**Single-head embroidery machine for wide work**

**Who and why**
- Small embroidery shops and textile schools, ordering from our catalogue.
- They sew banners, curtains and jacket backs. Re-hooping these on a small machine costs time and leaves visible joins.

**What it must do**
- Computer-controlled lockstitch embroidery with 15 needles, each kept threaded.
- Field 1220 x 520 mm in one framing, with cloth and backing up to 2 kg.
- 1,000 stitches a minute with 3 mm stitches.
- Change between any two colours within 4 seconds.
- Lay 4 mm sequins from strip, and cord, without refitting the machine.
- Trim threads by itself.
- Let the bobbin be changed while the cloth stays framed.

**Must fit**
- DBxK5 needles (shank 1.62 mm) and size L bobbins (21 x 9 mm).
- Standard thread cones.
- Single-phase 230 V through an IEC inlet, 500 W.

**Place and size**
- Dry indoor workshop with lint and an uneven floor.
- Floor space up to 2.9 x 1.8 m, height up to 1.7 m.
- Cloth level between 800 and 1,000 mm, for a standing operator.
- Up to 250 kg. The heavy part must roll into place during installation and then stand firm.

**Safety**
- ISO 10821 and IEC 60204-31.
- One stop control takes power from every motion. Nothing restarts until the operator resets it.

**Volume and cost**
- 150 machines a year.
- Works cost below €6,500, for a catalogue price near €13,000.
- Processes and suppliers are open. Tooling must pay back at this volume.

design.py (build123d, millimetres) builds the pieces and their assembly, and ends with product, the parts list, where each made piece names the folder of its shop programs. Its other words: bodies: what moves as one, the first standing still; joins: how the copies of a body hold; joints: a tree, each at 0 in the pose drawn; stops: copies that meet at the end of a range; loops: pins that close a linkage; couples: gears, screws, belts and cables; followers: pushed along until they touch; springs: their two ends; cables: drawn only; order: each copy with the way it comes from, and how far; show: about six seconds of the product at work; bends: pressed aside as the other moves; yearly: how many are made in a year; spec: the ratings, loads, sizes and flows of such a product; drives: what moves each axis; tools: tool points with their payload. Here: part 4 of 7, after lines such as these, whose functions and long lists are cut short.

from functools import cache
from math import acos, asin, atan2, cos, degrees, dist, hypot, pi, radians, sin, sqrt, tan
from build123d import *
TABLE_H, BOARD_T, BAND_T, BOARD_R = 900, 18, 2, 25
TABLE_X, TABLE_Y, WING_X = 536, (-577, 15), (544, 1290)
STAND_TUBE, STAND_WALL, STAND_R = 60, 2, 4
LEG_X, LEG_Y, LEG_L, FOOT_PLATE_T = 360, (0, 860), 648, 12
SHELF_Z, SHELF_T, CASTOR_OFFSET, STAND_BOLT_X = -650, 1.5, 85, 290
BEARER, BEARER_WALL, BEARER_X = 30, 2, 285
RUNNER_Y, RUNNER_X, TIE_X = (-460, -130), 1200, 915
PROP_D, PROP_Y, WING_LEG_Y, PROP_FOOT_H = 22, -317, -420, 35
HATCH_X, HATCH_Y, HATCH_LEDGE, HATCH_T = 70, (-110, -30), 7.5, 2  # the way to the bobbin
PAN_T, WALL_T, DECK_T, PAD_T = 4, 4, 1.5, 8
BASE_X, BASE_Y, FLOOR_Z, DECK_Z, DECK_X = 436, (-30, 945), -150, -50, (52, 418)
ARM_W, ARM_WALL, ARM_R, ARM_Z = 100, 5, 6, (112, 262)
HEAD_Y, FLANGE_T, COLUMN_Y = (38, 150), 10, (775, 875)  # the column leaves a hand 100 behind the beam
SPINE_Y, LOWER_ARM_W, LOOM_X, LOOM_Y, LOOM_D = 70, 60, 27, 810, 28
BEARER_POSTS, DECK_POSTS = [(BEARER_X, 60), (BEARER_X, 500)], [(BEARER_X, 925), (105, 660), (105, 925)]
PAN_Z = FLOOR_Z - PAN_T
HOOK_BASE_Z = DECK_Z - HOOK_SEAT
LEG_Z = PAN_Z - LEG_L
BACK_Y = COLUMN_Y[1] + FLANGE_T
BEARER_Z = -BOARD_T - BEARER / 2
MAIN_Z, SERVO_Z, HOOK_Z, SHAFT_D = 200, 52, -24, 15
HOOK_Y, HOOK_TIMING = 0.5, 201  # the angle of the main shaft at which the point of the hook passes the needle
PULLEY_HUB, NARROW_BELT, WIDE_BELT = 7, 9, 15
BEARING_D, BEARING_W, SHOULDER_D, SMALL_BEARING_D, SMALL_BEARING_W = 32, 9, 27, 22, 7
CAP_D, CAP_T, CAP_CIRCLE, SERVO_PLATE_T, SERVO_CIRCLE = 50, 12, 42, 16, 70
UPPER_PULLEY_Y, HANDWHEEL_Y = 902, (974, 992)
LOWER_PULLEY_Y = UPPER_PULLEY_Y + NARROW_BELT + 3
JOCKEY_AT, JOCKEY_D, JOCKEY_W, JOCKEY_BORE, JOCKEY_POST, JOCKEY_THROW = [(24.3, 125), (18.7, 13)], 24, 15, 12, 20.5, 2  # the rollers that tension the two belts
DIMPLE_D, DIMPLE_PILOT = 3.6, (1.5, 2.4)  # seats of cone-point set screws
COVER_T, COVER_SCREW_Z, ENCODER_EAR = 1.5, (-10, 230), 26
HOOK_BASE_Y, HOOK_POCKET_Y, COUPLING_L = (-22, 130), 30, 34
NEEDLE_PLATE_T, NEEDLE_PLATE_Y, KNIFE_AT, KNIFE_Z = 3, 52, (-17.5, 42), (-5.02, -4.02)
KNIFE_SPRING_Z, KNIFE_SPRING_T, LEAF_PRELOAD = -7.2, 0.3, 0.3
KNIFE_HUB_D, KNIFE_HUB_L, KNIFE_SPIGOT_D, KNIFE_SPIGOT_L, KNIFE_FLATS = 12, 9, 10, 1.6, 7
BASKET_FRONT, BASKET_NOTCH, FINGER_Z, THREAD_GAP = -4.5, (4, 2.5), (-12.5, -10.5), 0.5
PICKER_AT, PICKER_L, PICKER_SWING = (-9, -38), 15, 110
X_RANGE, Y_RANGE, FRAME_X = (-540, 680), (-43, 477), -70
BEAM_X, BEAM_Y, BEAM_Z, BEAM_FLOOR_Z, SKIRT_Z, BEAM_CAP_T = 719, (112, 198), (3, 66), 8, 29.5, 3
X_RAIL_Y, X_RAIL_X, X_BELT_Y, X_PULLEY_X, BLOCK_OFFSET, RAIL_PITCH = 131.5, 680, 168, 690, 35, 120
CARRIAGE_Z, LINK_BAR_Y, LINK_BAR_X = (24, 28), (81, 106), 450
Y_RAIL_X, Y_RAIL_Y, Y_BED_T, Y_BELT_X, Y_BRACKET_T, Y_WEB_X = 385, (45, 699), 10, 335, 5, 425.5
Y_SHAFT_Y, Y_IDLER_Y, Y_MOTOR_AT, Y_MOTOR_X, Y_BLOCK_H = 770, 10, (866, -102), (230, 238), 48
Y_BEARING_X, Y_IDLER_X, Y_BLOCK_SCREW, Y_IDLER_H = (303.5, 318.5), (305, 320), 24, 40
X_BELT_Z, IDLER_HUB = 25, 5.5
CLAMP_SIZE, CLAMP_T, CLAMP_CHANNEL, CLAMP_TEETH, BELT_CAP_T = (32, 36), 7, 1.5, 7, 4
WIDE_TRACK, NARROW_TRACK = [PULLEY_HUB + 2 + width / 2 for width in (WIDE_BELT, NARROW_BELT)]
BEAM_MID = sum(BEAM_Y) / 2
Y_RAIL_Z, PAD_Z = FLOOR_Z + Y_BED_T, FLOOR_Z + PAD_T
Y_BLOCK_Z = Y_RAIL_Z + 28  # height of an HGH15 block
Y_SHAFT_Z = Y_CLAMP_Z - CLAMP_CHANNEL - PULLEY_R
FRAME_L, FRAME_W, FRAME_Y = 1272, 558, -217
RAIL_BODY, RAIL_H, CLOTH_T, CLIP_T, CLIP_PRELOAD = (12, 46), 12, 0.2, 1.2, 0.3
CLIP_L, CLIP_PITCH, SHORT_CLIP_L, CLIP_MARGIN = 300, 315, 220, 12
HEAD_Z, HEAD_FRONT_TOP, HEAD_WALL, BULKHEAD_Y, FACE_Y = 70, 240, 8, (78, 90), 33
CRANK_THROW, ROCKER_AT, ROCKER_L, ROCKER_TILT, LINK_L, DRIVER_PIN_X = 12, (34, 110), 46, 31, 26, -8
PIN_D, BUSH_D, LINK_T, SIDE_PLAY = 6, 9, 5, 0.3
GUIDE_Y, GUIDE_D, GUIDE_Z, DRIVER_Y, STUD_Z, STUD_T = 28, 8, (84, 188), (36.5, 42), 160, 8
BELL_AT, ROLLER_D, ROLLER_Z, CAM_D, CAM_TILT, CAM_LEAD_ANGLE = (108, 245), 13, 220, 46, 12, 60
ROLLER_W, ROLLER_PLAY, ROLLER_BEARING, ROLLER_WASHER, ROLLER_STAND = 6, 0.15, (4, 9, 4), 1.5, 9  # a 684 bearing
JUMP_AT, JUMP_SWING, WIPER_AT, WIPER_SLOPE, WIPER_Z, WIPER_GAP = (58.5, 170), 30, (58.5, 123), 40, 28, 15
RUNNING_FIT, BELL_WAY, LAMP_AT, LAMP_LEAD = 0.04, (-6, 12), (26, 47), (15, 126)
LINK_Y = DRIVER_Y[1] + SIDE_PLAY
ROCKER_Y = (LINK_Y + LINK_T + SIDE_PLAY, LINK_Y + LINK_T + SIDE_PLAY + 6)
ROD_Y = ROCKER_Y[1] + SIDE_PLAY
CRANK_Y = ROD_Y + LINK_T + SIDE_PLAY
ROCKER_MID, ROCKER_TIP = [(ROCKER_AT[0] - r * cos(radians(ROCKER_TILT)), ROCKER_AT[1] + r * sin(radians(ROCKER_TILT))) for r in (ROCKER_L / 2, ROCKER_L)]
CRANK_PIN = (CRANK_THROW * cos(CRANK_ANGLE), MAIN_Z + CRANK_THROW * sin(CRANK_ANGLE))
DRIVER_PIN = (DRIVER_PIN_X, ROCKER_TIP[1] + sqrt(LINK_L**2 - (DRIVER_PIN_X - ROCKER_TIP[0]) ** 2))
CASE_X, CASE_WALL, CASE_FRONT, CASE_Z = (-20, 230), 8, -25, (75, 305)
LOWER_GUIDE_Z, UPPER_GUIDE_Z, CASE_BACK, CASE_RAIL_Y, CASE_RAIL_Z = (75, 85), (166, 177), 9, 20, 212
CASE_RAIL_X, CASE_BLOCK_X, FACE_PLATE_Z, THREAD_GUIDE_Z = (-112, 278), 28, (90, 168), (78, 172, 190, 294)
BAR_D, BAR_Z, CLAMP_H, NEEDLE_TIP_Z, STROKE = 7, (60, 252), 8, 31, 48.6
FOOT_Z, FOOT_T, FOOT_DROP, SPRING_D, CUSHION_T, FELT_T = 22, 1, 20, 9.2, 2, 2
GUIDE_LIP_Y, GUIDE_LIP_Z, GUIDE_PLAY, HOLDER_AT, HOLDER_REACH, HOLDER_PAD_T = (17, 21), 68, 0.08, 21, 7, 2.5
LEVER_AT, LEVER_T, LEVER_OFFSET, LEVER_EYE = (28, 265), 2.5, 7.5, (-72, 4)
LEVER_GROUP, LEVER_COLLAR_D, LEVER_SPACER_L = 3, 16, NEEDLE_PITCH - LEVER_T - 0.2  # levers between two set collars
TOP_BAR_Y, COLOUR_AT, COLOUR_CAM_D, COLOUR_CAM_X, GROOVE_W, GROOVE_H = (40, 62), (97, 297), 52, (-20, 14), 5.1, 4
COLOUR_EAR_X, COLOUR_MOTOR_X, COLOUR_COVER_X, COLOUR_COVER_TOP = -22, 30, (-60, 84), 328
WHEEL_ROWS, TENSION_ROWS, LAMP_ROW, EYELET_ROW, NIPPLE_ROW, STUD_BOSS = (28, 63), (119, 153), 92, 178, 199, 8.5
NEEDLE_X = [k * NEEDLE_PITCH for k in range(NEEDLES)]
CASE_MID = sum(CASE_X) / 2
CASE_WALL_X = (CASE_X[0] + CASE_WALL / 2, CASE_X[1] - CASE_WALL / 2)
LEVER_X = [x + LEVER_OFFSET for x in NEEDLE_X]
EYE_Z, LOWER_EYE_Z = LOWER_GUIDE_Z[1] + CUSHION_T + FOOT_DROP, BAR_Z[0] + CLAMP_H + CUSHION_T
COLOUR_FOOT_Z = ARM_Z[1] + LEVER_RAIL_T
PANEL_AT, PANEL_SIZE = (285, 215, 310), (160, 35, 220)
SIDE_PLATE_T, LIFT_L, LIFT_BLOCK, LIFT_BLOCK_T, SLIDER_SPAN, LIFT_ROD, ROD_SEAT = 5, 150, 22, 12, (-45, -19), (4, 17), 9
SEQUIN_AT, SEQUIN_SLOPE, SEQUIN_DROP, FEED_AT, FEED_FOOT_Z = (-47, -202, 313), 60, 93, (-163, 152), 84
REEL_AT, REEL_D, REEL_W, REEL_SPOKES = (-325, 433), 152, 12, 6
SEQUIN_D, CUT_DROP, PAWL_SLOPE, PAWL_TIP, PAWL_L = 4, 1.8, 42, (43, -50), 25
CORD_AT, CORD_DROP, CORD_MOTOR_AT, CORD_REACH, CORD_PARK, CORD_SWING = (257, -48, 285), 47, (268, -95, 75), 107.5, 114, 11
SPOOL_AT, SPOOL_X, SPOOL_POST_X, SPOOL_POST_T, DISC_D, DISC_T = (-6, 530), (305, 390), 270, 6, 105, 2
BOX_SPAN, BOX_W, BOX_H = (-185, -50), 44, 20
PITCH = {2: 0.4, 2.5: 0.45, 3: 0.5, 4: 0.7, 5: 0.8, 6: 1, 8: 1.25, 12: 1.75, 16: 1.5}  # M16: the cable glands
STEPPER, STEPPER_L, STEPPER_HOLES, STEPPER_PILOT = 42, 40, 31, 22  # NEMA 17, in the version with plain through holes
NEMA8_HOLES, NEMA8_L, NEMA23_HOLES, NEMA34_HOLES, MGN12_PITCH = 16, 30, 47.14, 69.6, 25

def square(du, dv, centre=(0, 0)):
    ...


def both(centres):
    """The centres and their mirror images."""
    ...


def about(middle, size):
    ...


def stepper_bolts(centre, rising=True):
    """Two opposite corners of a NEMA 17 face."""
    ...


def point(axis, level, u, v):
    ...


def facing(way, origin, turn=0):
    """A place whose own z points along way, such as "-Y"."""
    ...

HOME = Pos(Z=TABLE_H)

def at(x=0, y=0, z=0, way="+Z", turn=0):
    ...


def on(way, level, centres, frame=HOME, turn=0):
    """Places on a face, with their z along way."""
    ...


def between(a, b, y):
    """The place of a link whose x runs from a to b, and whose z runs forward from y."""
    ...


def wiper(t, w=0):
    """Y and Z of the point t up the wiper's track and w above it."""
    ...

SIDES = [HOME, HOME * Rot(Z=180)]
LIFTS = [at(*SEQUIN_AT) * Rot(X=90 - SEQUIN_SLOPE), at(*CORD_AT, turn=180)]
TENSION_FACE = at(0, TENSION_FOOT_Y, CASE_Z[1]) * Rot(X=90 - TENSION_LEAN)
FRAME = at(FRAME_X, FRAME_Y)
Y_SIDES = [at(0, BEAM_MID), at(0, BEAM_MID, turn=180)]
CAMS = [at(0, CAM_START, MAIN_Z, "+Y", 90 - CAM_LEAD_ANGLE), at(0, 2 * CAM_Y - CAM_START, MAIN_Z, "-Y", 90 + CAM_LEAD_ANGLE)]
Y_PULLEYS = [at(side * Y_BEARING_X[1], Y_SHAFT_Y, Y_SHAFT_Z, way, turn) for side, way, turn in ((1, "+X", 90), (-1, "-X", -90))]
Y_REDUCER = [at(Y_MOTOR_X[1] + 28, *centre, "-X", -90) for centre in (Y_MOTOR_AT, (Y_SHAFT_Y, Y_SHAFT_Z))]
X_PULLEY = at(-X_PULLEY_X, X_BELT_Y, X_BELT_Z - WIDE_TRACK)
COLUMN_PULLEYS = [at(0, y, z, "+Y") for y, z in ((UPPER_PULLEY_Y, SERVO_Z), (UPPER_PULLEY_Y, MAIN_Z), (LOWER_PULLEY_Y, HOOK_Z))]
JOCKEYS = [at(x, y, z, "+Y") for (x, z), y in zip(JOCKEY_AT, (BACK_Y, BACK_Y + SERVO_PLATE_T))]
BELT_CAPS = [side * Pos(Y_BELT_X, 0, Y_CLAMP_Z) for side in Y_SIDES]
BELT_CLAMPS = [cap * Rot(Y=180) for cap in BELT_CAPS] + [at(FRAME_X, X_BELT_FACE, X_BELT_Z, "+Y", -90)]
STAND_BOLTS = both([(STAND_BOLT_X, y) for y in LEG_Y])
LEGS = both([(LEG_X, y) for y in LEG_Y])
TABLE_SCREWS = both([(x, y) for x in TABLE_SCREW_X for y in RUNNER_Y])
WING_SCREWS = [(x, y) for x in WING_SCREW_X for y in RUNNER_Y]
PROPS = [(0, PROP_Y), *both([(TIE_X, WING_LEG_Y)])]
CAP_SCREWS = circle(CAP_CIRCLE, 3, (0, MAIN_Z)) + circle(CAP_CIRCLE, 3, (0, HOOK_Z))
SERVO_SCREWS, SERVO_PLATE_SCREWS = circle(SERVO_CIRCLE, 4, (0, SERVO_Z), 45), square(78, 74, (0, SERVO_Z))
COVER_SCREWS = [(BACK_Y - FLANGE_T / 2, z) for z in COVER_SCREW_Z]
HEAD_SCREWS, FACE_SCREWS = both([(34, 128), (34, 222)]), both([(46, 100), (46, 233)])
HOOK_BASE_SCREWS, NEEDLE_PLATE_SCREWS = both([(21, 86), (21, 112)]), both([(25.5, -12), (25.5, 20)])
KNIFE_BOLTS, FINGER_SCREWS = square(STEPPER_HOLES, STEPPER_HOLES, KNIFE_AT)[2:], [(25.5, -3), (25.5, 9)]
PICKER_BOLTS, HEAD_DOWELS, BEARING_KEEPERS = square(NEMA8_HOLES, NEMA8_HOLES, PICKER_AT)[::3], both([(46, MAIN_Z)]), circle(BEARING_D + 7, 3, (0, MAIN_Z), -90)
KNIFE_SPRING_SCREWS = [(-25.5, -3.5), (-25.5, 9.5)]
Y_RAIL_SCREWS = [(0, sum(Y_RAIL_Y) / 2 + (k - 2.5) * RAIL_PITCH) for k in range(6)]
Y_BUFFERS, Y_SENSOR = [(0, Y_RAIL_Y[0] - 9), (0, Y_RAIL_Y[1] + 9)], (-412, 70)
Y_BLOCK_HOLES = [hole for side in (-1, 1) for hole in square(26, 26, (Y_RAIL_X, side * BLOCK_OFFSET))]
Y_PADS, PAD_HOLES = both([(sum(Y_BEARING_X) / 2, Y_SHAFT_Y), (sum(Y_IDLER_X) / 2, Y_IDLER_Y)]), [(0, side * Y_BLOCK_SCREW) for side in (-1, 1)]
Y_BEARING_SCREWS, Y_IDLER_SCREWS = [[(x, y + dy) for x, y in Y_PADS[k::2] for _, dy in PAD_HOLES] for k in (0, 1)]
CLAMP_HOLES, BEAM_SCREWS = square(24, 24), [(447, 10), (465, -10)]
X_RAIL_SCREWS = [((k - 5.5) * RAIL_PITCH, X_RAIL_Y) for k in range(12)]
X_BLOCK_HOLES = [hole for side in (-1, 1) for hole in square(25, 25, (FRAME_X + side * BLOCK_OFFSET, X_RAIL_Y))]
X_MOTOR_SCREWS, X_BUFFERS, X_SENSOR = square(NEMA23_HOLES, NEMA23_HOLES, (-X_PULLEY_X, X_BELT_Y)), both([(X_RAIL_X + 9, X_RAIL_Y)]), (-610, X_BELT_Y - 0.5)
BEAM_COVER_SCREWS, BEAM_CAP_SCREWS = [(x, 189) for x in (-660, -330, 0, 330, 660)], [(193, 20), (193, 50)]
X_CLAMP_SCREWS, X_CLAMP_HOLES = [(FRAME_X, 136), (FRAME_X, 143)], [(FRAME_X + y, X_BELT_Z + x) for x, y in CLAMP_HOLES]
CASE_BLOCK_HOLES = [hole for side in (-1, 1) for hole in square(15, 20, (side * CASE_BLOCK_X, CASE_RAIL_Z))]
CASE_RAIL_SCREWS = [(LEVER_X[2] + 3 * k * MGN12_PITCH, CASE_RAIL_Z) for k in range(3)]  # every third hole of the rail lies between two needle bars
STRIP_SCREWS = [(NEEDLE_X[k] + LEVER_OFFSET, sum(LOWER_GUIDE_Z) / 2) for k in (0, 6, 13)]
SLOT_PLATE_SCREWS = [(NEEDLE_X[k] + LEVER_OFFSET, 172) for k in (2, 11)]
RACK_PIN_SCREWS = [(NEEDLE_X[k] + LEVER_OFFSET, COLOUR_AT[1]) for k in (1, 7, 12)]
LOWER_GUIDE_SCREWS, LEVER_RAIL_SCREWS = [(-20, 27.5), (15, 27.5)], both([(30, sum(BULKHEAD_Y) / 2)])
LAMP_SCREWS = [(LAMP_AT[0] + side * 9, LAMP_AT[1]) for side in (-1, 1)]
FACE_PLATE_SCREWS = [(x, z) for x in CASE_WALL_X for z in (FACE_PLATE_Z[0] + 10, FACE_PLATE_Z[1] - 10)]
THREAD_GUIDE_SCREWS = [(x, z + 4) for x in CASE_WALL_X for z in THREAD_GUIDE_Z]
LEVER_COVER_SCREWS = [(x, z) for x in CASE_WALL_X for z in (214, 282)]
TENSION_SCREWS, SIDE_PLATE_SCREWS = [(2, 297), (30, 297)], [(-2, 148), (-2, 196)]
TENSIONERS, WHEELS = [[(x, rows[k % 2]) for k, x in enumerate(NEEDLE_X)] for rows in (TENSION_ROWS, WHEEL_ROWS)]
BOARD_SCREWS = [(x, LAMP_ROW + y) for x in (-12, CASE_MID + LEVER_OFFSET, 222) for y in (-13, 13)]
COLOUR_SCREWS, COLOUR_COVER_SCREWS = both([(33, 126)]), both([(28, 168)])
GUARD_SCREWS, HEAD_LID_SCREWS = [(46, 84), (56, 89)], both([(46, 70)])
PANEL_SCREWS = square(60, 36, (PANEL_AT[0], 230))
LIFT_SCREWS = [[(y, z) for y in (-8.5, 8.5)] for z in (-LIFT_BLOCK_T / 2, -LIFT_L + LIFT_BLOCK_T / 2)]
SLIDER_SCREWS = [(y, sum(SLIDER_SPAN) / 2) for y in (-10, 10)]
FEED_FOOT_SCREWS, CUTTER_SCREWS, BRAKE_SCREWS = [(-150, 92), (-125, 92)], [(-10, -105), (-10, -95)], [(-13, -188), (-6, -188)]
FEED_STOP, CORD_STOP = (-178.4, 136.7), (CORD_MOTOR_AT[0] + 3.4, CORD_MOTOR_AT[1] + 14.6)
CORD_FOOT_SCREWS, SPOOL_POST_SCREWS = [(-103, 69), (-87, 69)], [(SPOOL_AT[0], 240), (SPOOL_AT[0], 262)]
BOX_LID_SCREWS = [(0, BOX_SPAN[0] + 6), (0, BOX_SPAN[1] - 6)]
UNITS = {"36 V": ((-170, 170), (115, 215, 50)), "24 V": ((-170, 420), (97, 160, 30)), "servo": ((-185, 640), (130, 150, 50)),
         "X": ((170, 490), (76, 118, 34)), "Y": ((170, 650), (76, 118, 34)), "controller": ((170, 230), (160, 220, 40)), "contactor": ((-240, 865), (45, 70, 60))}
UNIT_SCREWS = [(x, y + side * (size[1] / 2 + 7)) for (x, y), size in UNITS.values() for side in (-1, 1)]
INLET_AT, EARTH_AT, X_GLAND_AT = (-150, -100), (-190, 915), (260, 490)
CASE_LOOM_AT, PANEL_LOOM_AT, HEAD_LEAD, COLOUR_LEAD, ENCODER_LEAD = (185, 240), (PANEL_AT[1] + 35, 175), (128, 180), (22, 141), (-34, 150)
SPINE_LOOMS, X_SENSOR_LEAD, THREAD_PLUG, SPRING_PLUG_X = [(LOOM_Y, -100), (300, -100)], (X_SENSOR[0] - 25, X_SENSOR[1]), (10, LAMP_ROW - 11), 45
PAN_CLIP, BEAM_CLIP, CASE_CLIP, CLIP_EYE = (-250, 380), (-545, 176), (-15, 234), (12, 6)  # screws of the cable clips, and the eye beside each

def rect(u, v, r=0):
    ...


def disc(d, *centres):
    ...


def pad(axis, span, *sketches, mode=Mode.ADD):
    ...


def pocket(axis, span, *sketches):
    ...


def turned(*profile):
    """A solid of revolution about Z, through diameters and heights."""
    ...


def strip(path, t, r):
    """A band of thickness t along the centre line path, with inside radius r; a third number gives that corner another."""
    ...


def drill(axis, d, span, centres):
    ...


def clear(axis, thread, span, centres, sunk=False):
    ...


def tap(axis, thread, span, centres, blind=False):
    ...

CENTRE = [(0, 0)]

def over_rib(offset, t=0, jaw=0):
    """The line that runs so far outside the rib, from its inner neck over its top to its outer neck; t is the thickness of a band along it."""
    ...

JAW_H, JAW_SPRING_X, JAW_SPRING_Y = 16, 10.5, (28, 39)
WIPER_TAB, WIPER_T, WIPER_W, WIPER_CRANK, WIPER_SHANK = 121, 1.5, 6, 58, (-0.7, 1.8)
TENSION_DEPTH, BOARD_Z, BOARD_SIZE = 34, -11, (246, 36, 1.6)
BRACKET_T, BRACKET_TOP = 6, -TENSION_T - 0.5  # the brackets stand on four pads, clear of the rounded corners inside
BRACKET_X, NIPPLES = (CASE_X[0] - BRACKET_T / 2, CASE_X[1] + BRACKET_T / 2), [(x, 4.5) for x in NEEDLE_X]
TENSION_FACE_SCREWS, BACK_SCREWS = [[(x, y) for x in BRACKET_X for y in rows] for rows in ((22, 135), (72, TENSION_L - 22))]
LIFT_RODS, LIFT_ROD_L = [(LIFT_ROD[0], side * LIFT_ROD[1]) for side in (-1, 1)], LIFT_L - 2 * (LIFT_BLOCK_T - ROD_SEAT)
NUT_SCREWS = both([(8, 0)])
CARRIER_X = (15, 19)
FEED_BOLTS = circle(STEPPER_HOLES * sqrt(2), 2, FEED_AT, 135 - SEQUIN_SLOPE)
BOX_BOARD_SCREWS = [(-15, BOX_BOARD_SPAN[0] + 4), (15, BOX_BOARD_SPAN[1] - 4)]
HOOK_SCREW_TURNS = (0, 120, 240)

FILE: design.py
def holder_pad():
    """One lip of the thread holder: y runs up the wiper's track, and its free edge lies on z = 0."""
    with BuildPart() as part:
        pad("Z", (0, HOLDER_REACH), rect(about(0, NEEDLE_X[-1] + 20), about(0, HOLDER_PAD_T)))
    return part.part


def work_lamp():
    with BuildPart() as part:
        pad("Z", (-6, 0), rect(about(0, 38), about(0, 14), 3))
        pad("Z", (-8, -6), rect(about(0, 10), about(0, 10), 3))
        clear("Z", 3, (-6, 0), [(x - LAMP_AT[0], 0) for x, _ in LAMP_SCREWS])
    return part.part


def cable_clip():
    """Its screw stands at the origin, and its eye lies along Y."""
    with BuildPart() as part:
        pad("Y", about(0, 10), disc(2 * CLIP_EYE[1], CLIP_EYE), rect((-5, CLIP_EYE[0]), (0, 1)))
        pocket("Y", about(0, 10), disc(10.2, CLIP_EYE))
        clear("Z", 4, (1, 0), CENTRE)
    return part.part


def cloth():
    """It lies on the table, passes under the long legs of the clips and over the ribs, and ends in a loose hem."""
    line, low = over_rib(CLOTH_T / 2, CLOTH_T), 0.1 + CLOTH_T / 2
    neck = line[-1][0]
    with BuildPart() as edge:
        pad("X", (0, 1), strip([(-neck - 4, low), (-neck - 1.2, low), (-neck, 4), *line, (neck, 4.6), (neck + 1.4, 3.2), (neck + 3.2, 3.2), (13.5, 9), (15, 15), (18, 17)], CLOTH_T, 0.2))
    section = edge.faces().sort_by(Axis.X)[0]
    with BuildPart() as part:
        pad("Z", about(low, CLOTH_T), rect(about(0, FRAME_L - 2 * neck - 6), about(0, FRAME_W - 2 * neck - 6)))
        for turn, length, offset in ((0, FRAME_L, FRAME_W), (180, FRAME_L, FRAME_W), (90, FRAME_W, FRAME_L), (270, FRAME_W, FRAME_L)):
            side = Solid.extrude(section, (length - 2 * CLIP_MARGIN, 0, 0))
            add(Rot(Z=turn) * Pos(CLIP_MARGIN - length / 2, offset / 2) * side)
    return part.part


@cache
def thread_cone(d=52, height=112):
    with BuildPart() as part:
        turned((d + 10, 0), (d + 10, 4), (d, 6), (d - 8, height - 20), (24, height - 9), (23, height))
        drill("Z", 8.6, (0, height), CENTRE)
    return part.part


def cream_spool():
    with BuildPart() as part:
        turned((70, 0), (70, 8), (60, 10), (60, 160), (68, 162), (68, 166))
        drill("Z", 8.6, (0, 166), CENTRE)
    return part.part


def panel():
    width, depth, height = PANEL_SIZE
    with BuildPart() as part:
        pad("Y", (-depth, 0), rect(about(0, width), about(0, height), 12))
        pocket("Y", (-depth, 1 - depth), rect(about(0, 110), (-75, 100), 2))
        tap("Y", 4, (0, -8), [(x - PANEL_AT[0], z - PANEL_AT[2]) for x, z in PANEL_SCREWS])
        drill("Z", 16, (height / 2, height / 2 - 22), [(0, -depth / 2)])
    return part.part


def thread(d, start, end, male=False, pitch=None):
    return {"male": male, "d": d, "pitch": pitch or PITCH[d], "from": list(start), "to": list(end)}


def stud(d, length, pitch=None, start=0):
    return [thread(d, (0, 0, start), (0, 0, start - length), True, pitch)]


def face_threads(d, pattern, top, depth):
    return [thread(d, (u, v, top), (u, v, top - depth)) for u, v in square(*pattern)]


def hub_thread(outside, bore, z):
    return [thread(4, (outside / 2, 0, z), (bore / 2, 0, z))]


def radial(place, r, z, way="+X"):
    """The place of a set screw whose top lies r from the axis of a hub."""
    return place * facing(way, point(way[1], r * int(way[0] + "1"), 0, z))


def pointed(hub, z, way, shaft_d, size):
    """The place of a cone-point set screw of this size and length, home in its dimple."""
    return radial(hub, shaft_d / 2 - DIMPLE_D / 2 + size[0] / 20 + size[1], z, way)


# ================================================================ Where each copy stands
BARS = [(x, 0) for x in NEEDLE_X]
Y_MOTOR_BOLTS = square(NEMA34_HOLES, NEMA34_HOLES, Y_MOTOR_AT)
SERVO_SQUARE = SERVO_CIRCLE / sqrt(2)
IDLERS = [at(Y_IDLER_X[1], Y_IDLER_Y, Y_SHAFT_Z, "+X"), at(-Y_IDLER_X[1], Y_IDLER_Y, Y_SHAFT_Z, "-X"), at(X_PULLEY_X, X_BELT_Y, BEAM_FLOOR_Z + 2)]
HOOK_BEARINGS = [at(0, y, HOOK_Z, "+Y") for y in (HOOK_POCKET_Y, HOOK_BASE_Y[1] - SMALL_BEARING_W)]
SHAFT_BEARINGS = [at(0, y, z, "+Y") for y, z in ((BULKHEAD_Y[0], MAIN_Z), (BACK_Y, MAIN_Z), (BACK_Y, HOOK_Z))]
HOOK, COUPLING = at(0, HOOK_Y, HOOK_Z, "+Y", -90), at(0, HOOK_BASE_Y[1], HOOK_Z, "+Y")
CRANK = between((0, MAIN_Z), CRANK_PIN, BULKHEAD_Y[0])
CRANK_SEAT, CAM_SEATS, COUPLING_SEATS = (CRANK, 7.3, "+X"), [(cam, 9.5, "-X") for cam in CAMS], [(COUPLING, z, "-Y") for z in (8, COUPLING_L - 8)]
ROLLER, PICKER, PICKER_MOTOR = at(0, BELL_AT[0], ROLLER_Z), at(0, *PICKER_AT), at(LOWER_ARM_W / 2, *PICKER_AT, "-X")
JOCKEY_ENDS = [place * Pos(0, JOCKEY_THROW, JOCKEY_POST + JOCKEY_W + 0.2) for place in JOCKEYS]
ROLLER_SEAT = ROLLER * Pos(Z=-ROLLER_BEARING[2] / 2)
HOLDER = at(CASE_MID, *wiper(HOLDER_AT + 1 + HOLDER_PAD_T / 2, sum(WIPER_SHANK) / 2)) * Rot(X=WIPER_SLOPE)
CABLE_CLIPS = [at(*PAN_CLIP, PAN_Z, "-Z", 90), at(*BEAM_CLIP, BEAM_Z[0], "-Z", 90), at(CASE_X[0], *CASE_CLIP, "-X", 90)]
CLIP_SIDES = [FRAME * Rot(Z=turn) * Pos(Y=reach / 2) for turn, reach in ((0, FRAME_W), (180, FRAME_W), (-90, FRAME_L), (90, FRAME_L))]
ENCODER, HANDWHEEL = at(0, BASE_Y[1], MAIN_Z, "+Y"), at(0, HANDWHEEL_Y[0], MAIN_Z, "+Y")
KNIFE_HUB = at(*KNIFE_AT, KNIFE_Z[0])
LEVER_GAPS = [at(x + LEVER_T / 2 + 0.1, *LEVER_AT, "+X") for x in LEVER_X[:-1]]
LEVER_COLLARS = LEVER_GAPS[LEVER_GROUP - 1::LEVER_GROUP]
JUMP_CAM = at(-38, *JUMP_AT, "+X", JUMP_SWING)
WIPER_LEVER = at(-ARM_W / 2 - 5, *WIPER_AT, "-X", degrees(atan2(WIPER_AT[1] - wiper(WIPER_TAB)[1], wiper(WIPER_TAB)[0] - WIPER_AT[0])))
COLOUR_CAM, COLOUR_KNOB = at(0, *COLOUR_AT, "+X", 180), at(COLOUR_COVER_X[1] + 1, *COLOUR_AT, "+X", 90)
FEED_MOTOR = at(SEQUIN_AT[0] + CARRIER_X[0], *FEED_AT, "+X", 90 - SEQUIN_SLOPE)
FEED_LEVER, FEED_KNOB = at(-24.5, *FEED_AT, "+X", -PAWL_SLOPE), at(SEQUIN_AT[0] + CARRIER_X[0] - STEPPER_L - 1, *FEED_AT, "-X", 180)
CORD_GUIDE = at(*CORD_MOTOR_AT[:2], CORD_MOTOR_AT[2] - 23, turn=CORD_PARK)

PLACES = {
    # Stand
    "Stand leg": on("+Z", LEG_Z, LEGS)[:2] + on("+Z", LEG_Z, LEGS, turn=180)[2:],
    "Stand cross rail": [at(0, y, z - STAND_TUBE / 2) for z in (SHELF_Z, PAN_Z) for y in LEG_Y],
    "Stand side rail": [at(side * LEG_X, sum(LEG_Y) / 2, z - STAND_TUBE / 2) for z in (SHELF_Z, PAN_Z) for side in (-1, 1)],
    "Foot plate": [at(x, y, LEG_Z, turn=180 * (y > 0)) for x, y in LEGS],
    "Levelling foot": on("+Z", -TABLE_H, LEGS),
    "Foot lock nut": on("-Z", LEG_Z - FOOT_PLATE_T, LEGS),
    "Castor": [at(x, y, LEG_Z - FOOT_PLATE_T, turn=180 * (y > 0)) * Pos(Y=CASTOR_OFFSET) for x, y in LEGS],
    "Shelf": [at(z=SHELF_Z)],
    "Shelf bolt": on("+Z", SHELF_Z + SHELF_T, STAND_BOLTS),
    "Shelf nut": on("-Z", SHELF_Z - STAND_WALL, STAND_BOLTS),
    # Body
    "Base pan": [HOME],
    "Base front": [at(y=BASE_Y[0])],
    "Base back": [at(y=BASE_Y[1] - WALL_T)],
    "Spine": [HOME],
    "Rail bed": on("+Z", FLOOR_Z, both([(Y_RAIL_X, 0)])),
    "Block pad": on("+Z", FLOOR_Z, Y_PADS),
    "Deck post": on("+Z", 0, both(BEARER_POSTS + DECK_POSTS)),
    "Y motor plate": [HOME],
    "Column": [HOME],
    "Lower arm": [HOME],
    "Arm": [HOME],
    "Arm flange": [HOME],
    "Back plate": [HOME],
    "Base bolt": on("+Z", FLOOR_Z, STAND_BOLTS),
    "Base nut": on("-Z", PAN_Z - STAND_WALL, STAND_BOLTS),
    # Y drive
    "Y rail": on("+Z", Y_RAIL_Z, both([(Y_RAIL_X, 0)])),
    "Y rail screw": on("+Z", Y_RAIL_Z + 9.7, both([(Y_RAIL_X, y) for _, y in Y_RAIL_SCREWS])),
    "Y block": on("+Z", Y_RAIL_Z, both([(Y_RAIL_X, BEAM_MID + side * BLOCK_OFFSET) for side in (-1, 1)])),
    "Y buffer": on("+Z", Y_RAIL_Z, both([(Y_RAIL_X, y) for _, y in Y_BUFFERS])),
    "Y home sensor": [at(*Y_SENSOR, FLOOR_Z)],
    "Y bearing block": [side * Pos(Y=way * Y_SHAFT_Y) for side, way in zip(SIDES, (1, -1))],
    "Y bearing screw": on("+Z", PAD_Z + Y_BLOCK_H, Y_BEARING_SCREWS),
    "Y bearing outer": [place * Pos(Z=-BEARING_W) for place in Y_PULLEYS],
    "Y bearing inner": [place * Pos(Z=-BEARING_W) for place in Y_PULLEYS],
    "Cross shaft": [at(0, Y_SHAFT_Y, Y_SHAFT_Z)],
    "Y pulley": Y_PULLEYS,
    "Y reducer pulley": Y_REDUCER[1:],
    "Y pulley pin": [radial(place, 12, PULLEY_HUB / 2) * Pos(Z=-24) for place in Y_PULLEYS + Y_REDUCER[1:]],
    "Y motor": [at(Y_MOTOR_X[0], *Y_MOTOR_AT, "+X")],
    "Y motor rotor": [at(Y_MOTOR_X[0], *Y_MOTOR_AT, "+X")],
    "Y motor screw": on("+X", Y_MOTOR_X[1] + 3, Y_MOTOR_BOLTS),
    "Y motor washer": on("+X", Y_MOTOR_X[1], Y_MOTOR_BOLTS),
    "Y motor nut": on("-X", Y_MOTOR_X[0] - 10, Y_MOTOR_BOLTS),
    "Y motor pulley": Y_REDUCER[:1],
    "Y motor pulley screw": [radial(Y_REDUCER[0], 11, 3.5)],
    "Y motor belt": [at(Y_MOTOR_X[1] + 28 - WIDE_TRACK, way="+X")],
    "Y idler block": [side * Pos(Y=way * Y_IDLER_Y) for side, way in zip(SIDES, (1, -1))],
    "Y idler block screw": on("+Z", PAD_Z + Y_IDLER_H + 3, Y_IDLER_SCREWS),
    "Y idler block washer": on("+Z", PAD_Z + Y_IDLER_H, Y_IDLER_SCREWS),
    "Idler": IDLERS,
    "Idler axle": IDLERS,
    "Y belt": [at(side * Y_BELT_X, way="+X") for side in (1, -1)],
    "Y bracket": Y_SIDES,
    "Y bracket screw": [place for side in Y_SIDES for place in on("+Z", Y_BLOCK_Z + Y_BRACKET_T, Y_BLOCK_HOLES, side)],
    "Belt clamp": BELT_CLAMPS,
    "Belt cap": BELT_CAPS,
    "Belt clamp screw": [place for cap in BELT_CAPS for place in on("+Z", BELT_CAP_T, CLAMP_HOLES, cap)],
    # Electrics in the base
    "Motor supply": [at(*UNITS["36 V"][0], FLOOR_Z)],
    "Control supply": [at(*UNITS["24 V"][0], FLOOR_Z)],
    "Servo drive": [at(*UNITS["servo"][0], FLOOR_Z)],
    "Stepper drive": [at(*UNITS[axis][0], FLOOR_Z) for axis in "XY"],

    "Controller": [at(*UNITS["controller"][0], FLOOR_Z)],
    "Contactor": [at(*UNITS["contactor"][0], FLOOR_Z)],
    "Unit screw": on("+Z", FLOOR_Z + 2, UNIT_SCREWS),
    "Earth screw": [at(*EARTH_AT, FLOOR_Z + 1)],
    "Earth lug": [at(*EARTH_AT, FLOOR_Z)],
    "Cable gland": [at(*X_GLAND_AT, PAN_Z, "-Z"), at(ARM_W / 2, *PANEL_LOOM_AT, "+X"), at(-ARM_W / 2, *CASE_LOOM_AT, "-X")],
    "Cable clip": CABLE_CLIPS,
    "Cable clip screw": [place * Pos(Z=1) for place in CABLE_CLIPS],
    "Loom grommet": on("+X", ARM_W / 2 - ARM_WALL, SPINE_LOOMS) + on("-X", ARM_WALL - ARM_W / 2, SPINE_LOOMS) + on("+Z", DECK_Z - ARM_WALL, both([(LOOM_X, LOOM_Y)])) + on("-Z", ARM_Z[0] + ARM_WALL, both([(LOOM_X, LOOM_Y)])),
    "Mains inlet": [at(INLET_AT[0], BASE_Y[1], INLET_AT[1], "+Y")],
    "Inlet screw": on("+Y", BASE_Y[1] + 3, [(INLET_AT[0], INLET_AT[1] + side * 20) for side in (-1, 1)]),
    "Mains plug": [at(INLET_AT[0] - 9, BASE_Y[1], INLET_AT[1], "+Y")],
    "Deck": [at(z=DECK_Z + DECK_T / 2) * Rot(Y=turn) for turn in (0, 180)],
    "Deck screw": on("+Z", DECK_Z + DECK_T, both(DECK_POSTS)),
    "Bearer spacer": on("+Z", DECK_Z, both(BEARER_POSTS)),
    # Hook and trimmer
    "Hook base": [HOME],
    "Hook base screw": on("+Z", -10, HOOK_BASE_SCREWS),
    "Hook bearing outer": HOOK_BEARINGS,
    "Hook bearing inner": HOOK_BEARINGS,
    "Hook spindle": [at(z=HOOK_Z)],
    "Coupling": [COUPLING],
    "Coupling screw": [pointed(*place, d, (4, 8)) for place, d in zip(COUPLING_SEATS, (8, SHAFT_D))],
    "Rotary hook": [HOOK],
    "Hook screw": [radial(HOOK * Rot(Z=turn), 9, 23.5) for turn in HOOK_SCREW_TURNS],
    "Bobbin case": [at(0, HOOK_Y, HOOK_Z, "+Y")],
    "Position finger": [HOME],
    "Position finger screw": on("+Z", FINGER_Z[1], FINGER_SCREWS),
    "Picker": [PICKER],
    "Picker screw": on("-Z", -7, [(16.5, 0)], PICKER),
    "Picker motor": [PICKER_MOTOR],
    "Picker rotor": [PICKER_MOTOR],
    "Picker motor screw": on("+X", LOWER_ARM_W / 2 + NEMA8_L, PICKER_BOLTS),
    "Knife motor": [at(*KNIFE_AT, HOOK_BASE_Z)],
    "Knife rotor": [at(*KNIFE_AT, HOOK_BASE_Z, turn=180)],
    "Knife motor screw": on("-Z", HOOK_BASE_Z - STEPPER_L, KNIFE_BOLTS),
    "Knife hub": [KNIFE_HUB],
    "Knife hub screw": [radial(KNIFE_HUB, KNIFE_HUB_D / 2, -KNIFE_HUB_L / 2, "-X")],
    "Moving knife": [at(*KNIFE_AT)],
    "Knife spring": [HOME],
    "Knife spring screw": on("+Z", KNIFE_SPRING_Z + KNIFE_SPRING_T, KNIFE_SPRING_SCREWS),
    "Fixed knife": [HOME],
    "Needle plate": [HOME],
    "Needle plate screw": on("+Z", 0, NEEDLE_PLATE_SCREWS),
    "Lower shaft": [at(z=HOOK_Z)],
    # Head
    "Head": [HOME],
    "Head screw": on("-Y", BULKHEAD_Y[0], HEAD_SCREWS),
    "Head dowel": on("+Y", HEAD_Y[1] - 5, HEAD_DOWELS),
    "Head grommet": [at(HEAD_WALL - ARM_W / 2, *HEAD_LEAD, "-X")],
    "Colour grommet": [at(*COLOUR_LEAD, ARM_Z[1] - 6)],
    "Shaft bearing outer": SHAFT_BEARINGS,
    "Shaft bearing inner": SHAFT_BEARINGS,
    "Bearing keeper": on("-Y", BULKHEAD_Y[0], BEARING_KEEPERS),
    "Main shaft": [at(z=MAIN_Z)],
    "Take-up cam": CAMS,
    "Take-up cam screw": [pointed(*place, SHAFT_D, (4, 12)) for place in CAM_SEATS],
    "Bell crank": [HOME],
    "Cam roller": [ROLLER],
    "Roller bearing outer": [ROLLER_SEAT],
    "Roller bearing inner": [ROLLER_SEAT],
    "Roller spacer": [ROLLER_SEAT * Pos(Z=ROLLER_BEARING[2])],
    "Roller washer": [ROLLER_SEAT * Pos(Z=-ROLLER_WASHER)],
    "Roller screw": on("-Z", -ROLLER_WASHER, CENTRE, ROLLER_SEAT),
    "Bell shaft": [at(0, *BELL_AT)],
    "Bell spacer": [at(side * 3.55, *BELL_AT, way) for side, way in ((1, "+X"), (-1, "-X"))],
    "Bell crank screw": [at(0, BELL_AT[0] + (GUIDE_D - RUNNING_FIT) / 2 + 4, BELL_AT[1], "+Y")],
    "Crank": [CRANK],
    "Crank screw": [pointed(*CRANK_SEAT, SHAFT_D, (5, 12))],
    "Link pin": [at(u, y, v, way) for (u, v), y, way in ((CRANK_PIN, CRANK_Y + 7, "-Y"), (ROCKER_MID, ROCKER_Y[0], "+Y"), (ROCKER_TIP, ROCKER_Y[1], "-Y"), (DRIVER_PIN, DRIVER_Y[0], "+Y"))],
    "Needle rod": [between(ROCKER_MID, CRANK_PIN, ROD_Y + LINK_T)],
    "Rocker": [between(ROCKER_AT, ROCKER_TIP, ROCKER_Y[1])],
    "Driver link": [between(ROCKER_TIP, DRIVER_PIN, LINK_Y + LINK_T)],
    "Link bush": on("+Y", ROD_Y, [ROCKER_MID, CRANK_PIN]) + on("+Y", LINK_Y, [ROCKER_TIP, DRIVER_PIN]),
    "Rocker pin": on("+Y", ROCKER_Y[0], [ROCKER_AT]),
    "Rocker bush": on("+Y", ROCKER_Y[1] + 0.1, [ROCKER_AT]),
    "Head face": [HOME],
    "Head face screw": on("-Y", FACE_Y, FACE_SCREWS),
    "Head lid": [HOME],
    "Head lid screw": on("+Z", HEAD_FRONT_TOP + 1, HEAD_LID_SCREWS),
    "Guide shaft": [at(y=GUIDE_Y)],
    "Guide shaft screw": [at(19.85, GUIDE_Y - 1, GUIDE_Z[1] - 5.5, "+X")],
    "Driver": [HOME],
    "Driver jaw": [HOME],
    "Jaw spring": [at(JAW_SPRING_X, JAW_SPRING_Y[0], STUD_Z, "+Y")],
    "Jump motor": [at(-ARM_W / 2, *JUMP_AT, "+X")],
    "Jump rotor": [at(-ARM_W / 2, *JUMP_AT, "+X")],
    "Jump motor screw": on("-X", -ARM_W / 2 - STEPPER_L, stepper_bolts(JUMP_AT, False)),
    "Jump cam": [JUMP_CAM],
    "Jump cam screw": [radial(JUMP_CAM, 7.5, 6, "-X")],
    "Wiper blade": [at(z=WIPER_Z) * Rot(X=WIPER_SLOPE)],
    "Wiper stud": [at(-ARM_W / 2 - WIPER_T - 0.1, *wiper(WIPER_TAB), "-X")],
    "Wiper guard": [HOME],
    "Wiper guard screw": on("-X", -ARM_W / 2 - 4, GUARD_SCREWS),
    "Wiper motor": [at(-ARM_W / 2 - WIPER_GAP, *WIPER_AT, "+X")],
    "Wiper rotor": [at(-ARM_W / 2 - WIPER_GAP, *WIPER_AT, "+X")],
    "Wiper motor spacer": on("-X", -ARM_W / 2, stepper_bolts(WIPER_AT)),
    "Wiper motor screw": on("-X", -ARM_W / 2 - WIPER_GAP - STEPPER_L, stepper_bolts(WIPER_AT)),
    "Wiper lever": [WIPER_LEVER],
    "Wiper lever screw": [radial(WIPER_LEVER, 6.5, 4, "-X")],
    "Case block": on("+Y", CASE_RAIL_Y, both([(CASE_BLOCK_X, CASE_RAIL_Z)]), turn=-90),
    "Case block screw": on("+Y", HEAD_Y[0], CASE_BLOCK_HOLES),
    "Lower guide": [HOME],
    "Lower guide screw": on("-Z", GUIDE_LIP_Z + 2, LOWER_GUIDE_SCREWS),
    "Lever rail": [HOME],
    "Lever rail screw": on("+Z", COLOUR_FOOT_Z, LEVER_RAIL_SCREWS),
    "Work lamp": [at(*LAMP_AT, HEAD_Z)],
    "Work lamp screw": on("-Z", HEAD_Z - 6, LAMP_SCREWS),
    # Back of the column
    "Bearing cap": on("+Y", BACK_Y, [(0, MAIN_Z), (0, HOOK_Z)]),
    "Bearing cap screw": on("+Y", BACK_Y + CAP_T, CAP_SCREWS),
    "Servo plate": [HOME],
    "Servo plate screw": on("+Y", BACK_Y + SERVO_PLATE_T, SERVO_PLATE_SCREWS),
    "Servo motor": [at(0, BACK_Y + SERVO_PLATE_T - 5, SERVO_Z, "+Y")],
    "Servo rotor": [at(0, BACK_Y + SERVO_PLATE_T - 5, SERVO_Z, "+Y")],
    "Servo screw": on("-Y", BACK_Y + SERVO_PLATE_T - 12, SERVO_SCREWS),
    "Servo pulley": COLUMN_PULLEYS[:1],
    "Main pulley": COLUMN_PULLEYS[1:2],
    "Hook pulley": COLUMN_PULLEYS[2:],
    "Servo pulley screw": [radial(COLUMN_PULLEYS[0], 11, 3.5)],
    "Column pulley pin": [radial(place, 12, PULLEY_HUB / 2) * Pos(Z=-24) for place in COLUMN_PULLEYS[1:]],
    "Main belt": [at(y=UPPER_PULLEY_Y + NARROW_TRACK, way="-Y")],
    "Hook belt": [at(y=LOWER_PULLEY_Y + NARROW_TRACK, way="-Y")],
    "Jockey post": JOCKEYS,
    "Jockey roller": [place * Pos(Z=JOCKEY_POST + 0.1) for place in JOCKEYS],
    "Jockey washer": JOCKEY_ENDS,
    "Jockey screw": [place * Pos(Z=1.2) for place in JOCKEY_ENDS],
    "Belt cover": [HOME],
    "Belt cover lid": [at(z=ARM_Z[1] - COVER_T)],
    "Belt cover floor": [at(z=DECK_Z)],
    "Encoder nut": on("-Y", BASE_Y[1] - COVER_T, both([(ENCODER_EAR, MAIN_Z)])),
    "Belt cover screw": on("+X", ARM_W / 2 + COVER_T, COVER_SCREWS) + on("-X", -ARM_W / 2 - COVER_T, COVER_SCREWS),
    "Encoder grommet": on("+Y", BASE_Y[1] - COVER_T, [ENCODER_LEAD]),
    "Shaft encoder": [ENCODER],
    "Encoder hub": [ENCODER],
    "Encoder screw": on("+Y", BASE_Y[1] + 2, both([(ENCODER_EAR, MAIN_Z)])),
    "Handwheel": [HANDWHEEL],
    "Shaft end screw": [radial(ENCODER, SHAFT_D / 2 + 5, 23.5), radial(HANDWHEEL, SHAFT_D / 2 + 5, 4.5, "-Y")],
    # Colour change
    "Colour bracket": [HOME],
    "Colour bracket screw": on("+Z", COLOUR_FOOT_Z + 6, COLOUR_SCREWS),
    "Colour cam": [COLOUR_CAM],
    "Colour cam journal": [COLOUR_CAM * Pos(Z=COLOUR_CAM_X[0] + 13 - 26)],
    "Colour cam screw": [radial(COLOUR_CAM, 7.5, COLOUR_CAM_X[1] + 4.5, "-Y")],
    "Colour bearing outer": [COLOUR_CAM * Pos(Z=COLOUR_EAR_X - 10)],
    "Colour bearing inner": [COLOUR_CAM * Pos(Z=COLOUR_EAR_X - 10)],
    "Colour motor": [at(COLOUR_MOTOR_X, *COLOUR_AT, "-X")],
    "Colour rotor": [at(COLOUR_MOTOR_X, *COLOUR_AT, "-X")],
    "Colour motor screw": on("+X", COLOUR_MOTOR_X + STEPPER_L, stepper_bolts(COLOUR_AT)),
    "Colour cover": [HOME],
    "Colour cover screw": on("+Z", ARM_Z[1] + 3, COLOUR_COVER_SCREWS),
    "Colour knob": [COLOUR_KNOB],
    "Colour knob screw": [radial(COLOUR_KNOB, 7.5, 4)],
    # Needle case
    "Case rail": [at(0, CASE_RAIL_Y, CASE_RAIL_Z, "+Y", -90)],
    "Needle case": [HOME],
    "Case rail screw": on("-Y", CASE_BACK + 1, CASE_RAIL_SCREWS),
    "Colour rack": [HOME],
    "Colour rack screw": on("+Y", TOP_BAR_Y[1] + 7.5, RACK_PIN_SCREWS),
    "Stud guide": [HOME],
    "Stud guide screw": on("+Y", CASE_BACK + 2, SLOT_PLATE_SCREWS),
    "Holder pad": [HOLDER, HOLDER * Rot(X=180)],
    "Guide strip": [HOME],
    "Guide strip screw": on("+Y", CASE_RAIL_Y + 1, STRIP_SCREWS),
    "Needle bar": on("+Z", 0, BARS),
    "Bar stud": on("+Z", STUD_Z, BARS),
    "Bar stud screw": on("-Y", -(BAR_D - RUNNING_FIT) / 2 - 5, [(x, STUD_Z) for x in NEEDLE_X]),
    "Bar cushion": on("+Z", UPPER_GUIDE_Z[0] - 1, BARS),
    "Foot cushion": on("+Z", LOWER_GUIDE_Z[1], BARS) + on("+Z", BAR_Z[0] + CLAMP_H, BARS),
    "Oil felt": [at(z=LOWER_GUIDE_Z[0])],
    "Presser foot": on("+Z", 0, BARS[1:-1]),
    "Open foot": on("+Z", 0, [BARS[0], BARS[-1]]),
    "Presser spring": on("+Z", EYE_Z + FOOT_T, BARS),
    "Return spring": on("+Z", UPPER_GUIDE_Z[1], BARS),
    "Bar cap screw": on("+Z", BAR_Z[1], BARS),
    "Needle clamp": on("+Z", BAR_Z[0], BARS),
    "Needle": on("+Z", NEEDLE_TIP_Z, BARS),
    "Needle screw": on("-Y", -8.81, [(x, BAR_Z[0] + CLAMP_H / 2) for x in NEEDLE_X]),
    "Take-up lever": [at(x, *LEVER_AT) for x in LEVER_X],
    "Lever spacer": [place for k, place in enumerate(LEVER_GAPS, 1) if k % LEVER_GROUP],
    "Lever collar": LEVER_COLLARS,
    "Lever collar screw": [radial(place, (GUIDE_D - RUNNING_FIT) / 2 + 4, LEVER_SPACER_L / 2, "+Y") for place in LEVER_COLLARS],
    "Left end spacer": [at(CASE_X[0] + CASE_WALL, *LEVER_AT, "+X")],
    "Right end spacer": [at(CASE_X[1] - CASE_WALL, *LEVER_AT, "-X")],
    "Lever shaft": [at(0, *LEVER_AT)],
    "Lever shaft screw": [at(CASE_WALL_X[0], LEVER_AT[0], LEVER_AT[1] - (GUIDE_D - RUNNING_FIT) / 2 - 10, "-Z")],
    "Face plate": [HOME],
    "Face plate screw": on("-Y", CASE_FRONT - 1.5, FACE_PLATE_SCREWS),
    "Thread guide": [at(z=z) for z in THREAD_GUIDE_Z],
    "Thread guide screw": on("-Y", CASE_FRONT - 1, THREAD_GUIDE_SCREWS),
    "Lever cover": [HOME],
    "Lever cover screw": on("-Y", CASE_FRONT - 3, LEVER_COVER_SCREWS),
    "Tension bracket": [TENSION_FACE * Pos(X=x) for x in BRACKET_X],
    "Tension bracket screw": on("-X", CASE_X[0] - BRACKET_T, TENSION_SCREWS) + on("+X", CASE_X[1] + BRACKET_T, TENSION_SCREWS),
    "Tension base": [TENSION_FACE],
    "Tube nipple": on("+Y", NIPPLE_ROW, NIPPLES, TENSION_FACE),
    "Tension base screw": on("+Z", 0, TENSION_FACE_SCREWS, TENSION_FACE),
    "Tensioner": on("+Z", 0, TENSIONERS, TENSION_FACE),
    "Thread wheel": on("+Z", 0, WHEELS, TENSION_FACE),
    "Thread board": [TENSION_FACE * Pos(0, LAMP_ROW, BOARD_Z - BOARD_SIZE[2])],
    "Thread board screw": on("-Z", BOARD_Z - BOARD_SIZE[2], BOARD_SCREWS, TENSION_FACE),
    "Tension back": [TENSION_FACE],
    "Tension back screw": on("-Z", -TENSION_DEPTH - 1, BACK_SCREWS, TENSION_FACE),
    "Tension grommet": on("-Z", -TENSION_DEPTH, [THREAD_PLUG], TENSION_FACE),
    # Attachments
    "Lift block": [lift * place for lift in LIFTS for place in (Pos(), Pos(Z=-LIFT_L) * Rot(X=180))],
    "Lift rod": [place for lift in LIFTS for place in on("+Z", -(LIFT_L + LIFT_ROD_L) / 2, LIFT_RODS, lift)],
    "Cord lift stop": on("+Z", LIFT_BLOCK_T - LIFT_L, LIFT_RODS, LIFTS[1]),
    "Lift slider": LIFTS,
    "Lift motor": [lift * Rot(X=180) for lift in LIFTS],
    "Lift screw": [lift * Rot(X=180) for lift in LIFTS],
    "Lift nut": [lift * Pos(Z=SLIDER_SPAN[1]) for lift in LIFTS],
    "Lift nut screw": [place for lift in LIFTS for place in on("+Z", SLIDER_SPAN[1] + 3.5, NUT_SCREWS, lift)],
    "Lift motor screw": [place for lift in LIFTS for place in on("+Z", STEPPER_L, stepper_bolts((0, 0)), lift)],
    "Lift block screw": [place for lift in LIFTS for place in on("+X", LIFT_BLOCK + SIDE_PLATE_T, sum(LIFT_SCREWS, []), lift)],
    "Carrier screw": [place for lift in LIFTS for place in on("+X", CARRIER_X[1], SLIDER_SCREWS, lift)],
    "Sequin plate": [HOME],
    "Cord plate": [HOME],
    "Side plate screw": on("-X", CASE_X[0] - SIDE_PLATE_T, SIDE_PLATE_SCREWS) + on("+X", CASE_X[1] + SIDE_PLATE_T, SIDE_PLATE_SCREWS),
    "Feed carrier": [HOME],
    "Feed foot": [HOME],
    "Feed foot screw": on("-X", SEQUIN_AT[0] + CARRIER_X[0], FEED_FOOT_SCREWS),
    "Sequin cutter": [HOME],
    "Cutter screw": on("+Z", FEED_FOOT_Z + 6.5, CUTTER_SCREWS),
    "Strip brake": [HOME],
    "Strip brake screw": on("+Z", FEED_FOOT_Z + 6.3, BRAKE_SCREWS),
    "Feed motor": [FEED_MOTOR],
    "Feed rotor": [FEED_MOTOR],
    "Feed motor screw": on("-X", SEQUIN_AT[0] + CARRIER_X[0] - STEPPER_L, FEED_BOLTS),
    "Feed knob": [FEED_KNOB],
    "Feed knob screw": [radial(FEED_KNOB, 10.5, 4.5)],
    "Feed lever": [FEED_LEVER],
    "Feed lever screw": [radial(FEED_LEVER, 7.5, 8, "-X")],
    "Feed pawl": [FEED_LEVER * facing("+X", (PAWL_TIP[0] - PAWL_L, PAWL_TIP[1], 24.5))],
    "Feed stop": [at(SEQUIN_AT[0] + CARRIER_X[0], *FEED_STOP, "+X")],
    "Reel spindle": [at(CASE_X[0], *REEL_AT, "+X")],
    "Reel spindle screw": [at(CASE_X[0] - SIDE_PLATE_T, *REEL_AT, "-X")],
    "Reel flange": [at(x, *REEL_AT, "+X") for x in (-REEL_W / 2, REEL_W / 2 - 2)],
    "Sequin roll": [at(2 - REEL_W / 2, *REEL_AT, "+X")],
    "Reel retainer": [at(REEL_W / 2 + 0.2, *REEL_AT, "+X")],
    "Cord carrier": [HOME],
    "Cord foot": [HOME],
    "Cord foot screw": on("-X", CORD_AT[0] - CARRIER_X[1], CORD_FOOT_SCREWS),
    "Cord motor": [at(*CORD_MOTOR_AT, "-Z")],
    "Cord rotor": [at(*CORD_MOTOR_AT, "-Z")],
    "Cord motor screw": on("+Z", CORD_MOTOR_AT[2] + STEPPER_L, stepper_bolts(CORD_MOTOR_AT[:2])),
    "Cord guide": [CORD_GUIDE],
    "Cord guide screw": [radial(CORD_GUIDE, 7.5, 6, "-X")],
    "Cord guide stop": [at(*CORD_STOP, CORD_MOTOR_AT[2] - 3, "-Z")],
    "Spool post": [HOME],
    "Spool post screw": on("+X", CASE_X[1] + SIDE_PLATE_T + SPOOL_POST_T, SPOOL_POST_SCREWS),
    "Spool rod": [at(SPOOL_POST_X + 155, *SPOOL_AT, "+X")],
    "Spool nut": [at(x, *SPOOL_AT, way) for x, way in ((SPOOL_POST_X - SPOOL_POST_T / 2, "-X"), (SPOOL_POST_X + SPOOL_POST_T / 2, "+X"), (SPOOL_X[0] - DISC_T - 6.8, "+X"), (SPOOL_X[1] + DISC_T, "+X"))],
    "Spool disc": [at(x, *SPOOL_AT, "+X") for x in (SPOOL_X[0] - DISC_T, SPOOL_X[1])],
    "Spool sleeve": [at(SPOOL_X[0], *SPOOL_AT, "+X")],
    "Cord spool": [at(SPOOL_X[0] + 0.3, *SPOOL_AT, "+X")],
    "Driver box": LIFTS,
    "Driver box screw": [place for lift in LIFTS for place in on("-X", -LIFT_BLOCK - 3, LIFT_SCREWS[1], lift)],
    "Attachment board": [lift * Location(Plane((-LIFT_BLOCK - 6, 0, 0), x_dir=(0, 0, 1), z_dir=(-1, 0, 0))) for lift in LIFTS],
    "Attachment board screw": [place for lift in LIFTS for place in on("-X", -LIFT_BLOCK - 7.6, BOX_BOARD_SCREWS, lift)],
    "Driver box lid": LIFTS,
    "Box lid screw": [place for lift in LIFTS for place in on("-X", -LIFT_BLOCK - BOX_H - 2, BOX_LID_SCREWS, lift)],
    # Table
    "Table runner": [at(0, y, BEARER_Z) for y in RUNNER_Y],
    "Table tie": [at(x, 0, BEARER_Z) for x in (0, -BEARER_X, BEARER_X, -TIE_X, TIE_X)],
    "Table bearer": [at(side * BEARER_X, 0, BEARER_Z) for side in (-1, 1)],
    "Bearer screw": on("+Z", BEARER_Z - BEARER / 2 + BEARER_WALL, both(BEARER_POSTS)),
    "Table prop": on("+Z", BEARER_Z - BEARER / 2, PROPS),
    "Prop screw": on("+Z", BEARER_Z - BEARER / 2 + BEARER_WALL, PROPS),
    "Prop foot": on("+Z", -TABLE_H, PROPS),
    "Prop lock nut": on("-Z", PROP_FOOT_H - TABLE_H, PROPS),
    "Table top": [HOME],
    "Bobbin cover": [at(z=-HATCH_T - 0.2)],
    "Table edge band": [HOME],
    "Table wing": [HOME, at(-sum(WING_X))],
    "Wing edge band": [HOME, at(-sum(WING_X))],
    "Table screw": on("-Z", -BOARD_T - BEARER_WALL, TABLE_SCREWS + both(WING_SCREWS)),
    # X beam and frame
    "Beam": [HOME],
    "Beam screw": [place for side in Y_SIDES for place in on("-Z", BEAM_Z[0] - Y_BRACKET_T, BEAM_SCREWS, side)],
    "X rail": [at(0, X_RAIL_Y, BEAM_FLOOR_Z, turn=-90)],
    "X rail screw": on("+Z", BEAM_FLOOR_Z + 5.5, X_RAIL_SCREWS),
    "X block": on("+Z", BEAM_FLOOR_Z, [(FRAME_X + side * BLOCK_OFFSET, X_RAIL_Y) for side in (-1, 1)], turn=-90),
    "X buffer": on("+Z", BEAM_FLOOR_Z, X_BUFFERS),
    "X home sensor": [at(*X_SENSOR, BEAM_FLOOR_Z)],
    "Sensor grommet": [at(*X_SENSOR_LEAD, BEAM_Z[0])],
    "X motor": [at(-X_PULLEY_X, X_BELT_Y, BEAM_Z[0])],
    "X motor rotor": [at(-X_PULLEY_X, X_BELT_Y, BEAM_Z[0])],
    "X motor screw": on("-Z", BEAM_Z[0] - 5, X_MOTOR_SCREWS),
    "X pulley": [X_PULLEY],
    "X pulley screw": [radial(X_PULLEY, 11, 3.5)],
    "X belt": [at(z=X_BELT_Z)],
    "X idler washer": on("+Z", BEAM_FLOOR_Z, [(X_PULLEY_X, X_BELT_Y)]) + on("-Z", BEAM_Z[0], [(X_PULLEY_X, X_BELT_Y)]),
    "X idler nut": [at(X_PULLEY_X, X_BELT_Y, BEAM_Z[0] - 2, "-Z")],
    "X carriage": [HOME],
    "X carriage screw": on("+Z", CARRIAGE_Z[1], X_BLOCK_HOLES),
    "X belt block": [HOME],
    "X belt block screw": on("+Z", X_BELT_Z + 18, X_CLAMP_SCREWS),
    "X clamp screw": on("+Z", CLAMP_T, CLAMP_HOLES, BELT_CLAMPS[-1]),
    "Beam cover": [HOME],
    "Beam cover screw": on("+Z", BEAM_Z[1], BEAM_COVER_SCREWS),
    "Beam cap": [at(BEAM_X), at(-BEAM_X - BEAM_CAP_T)],
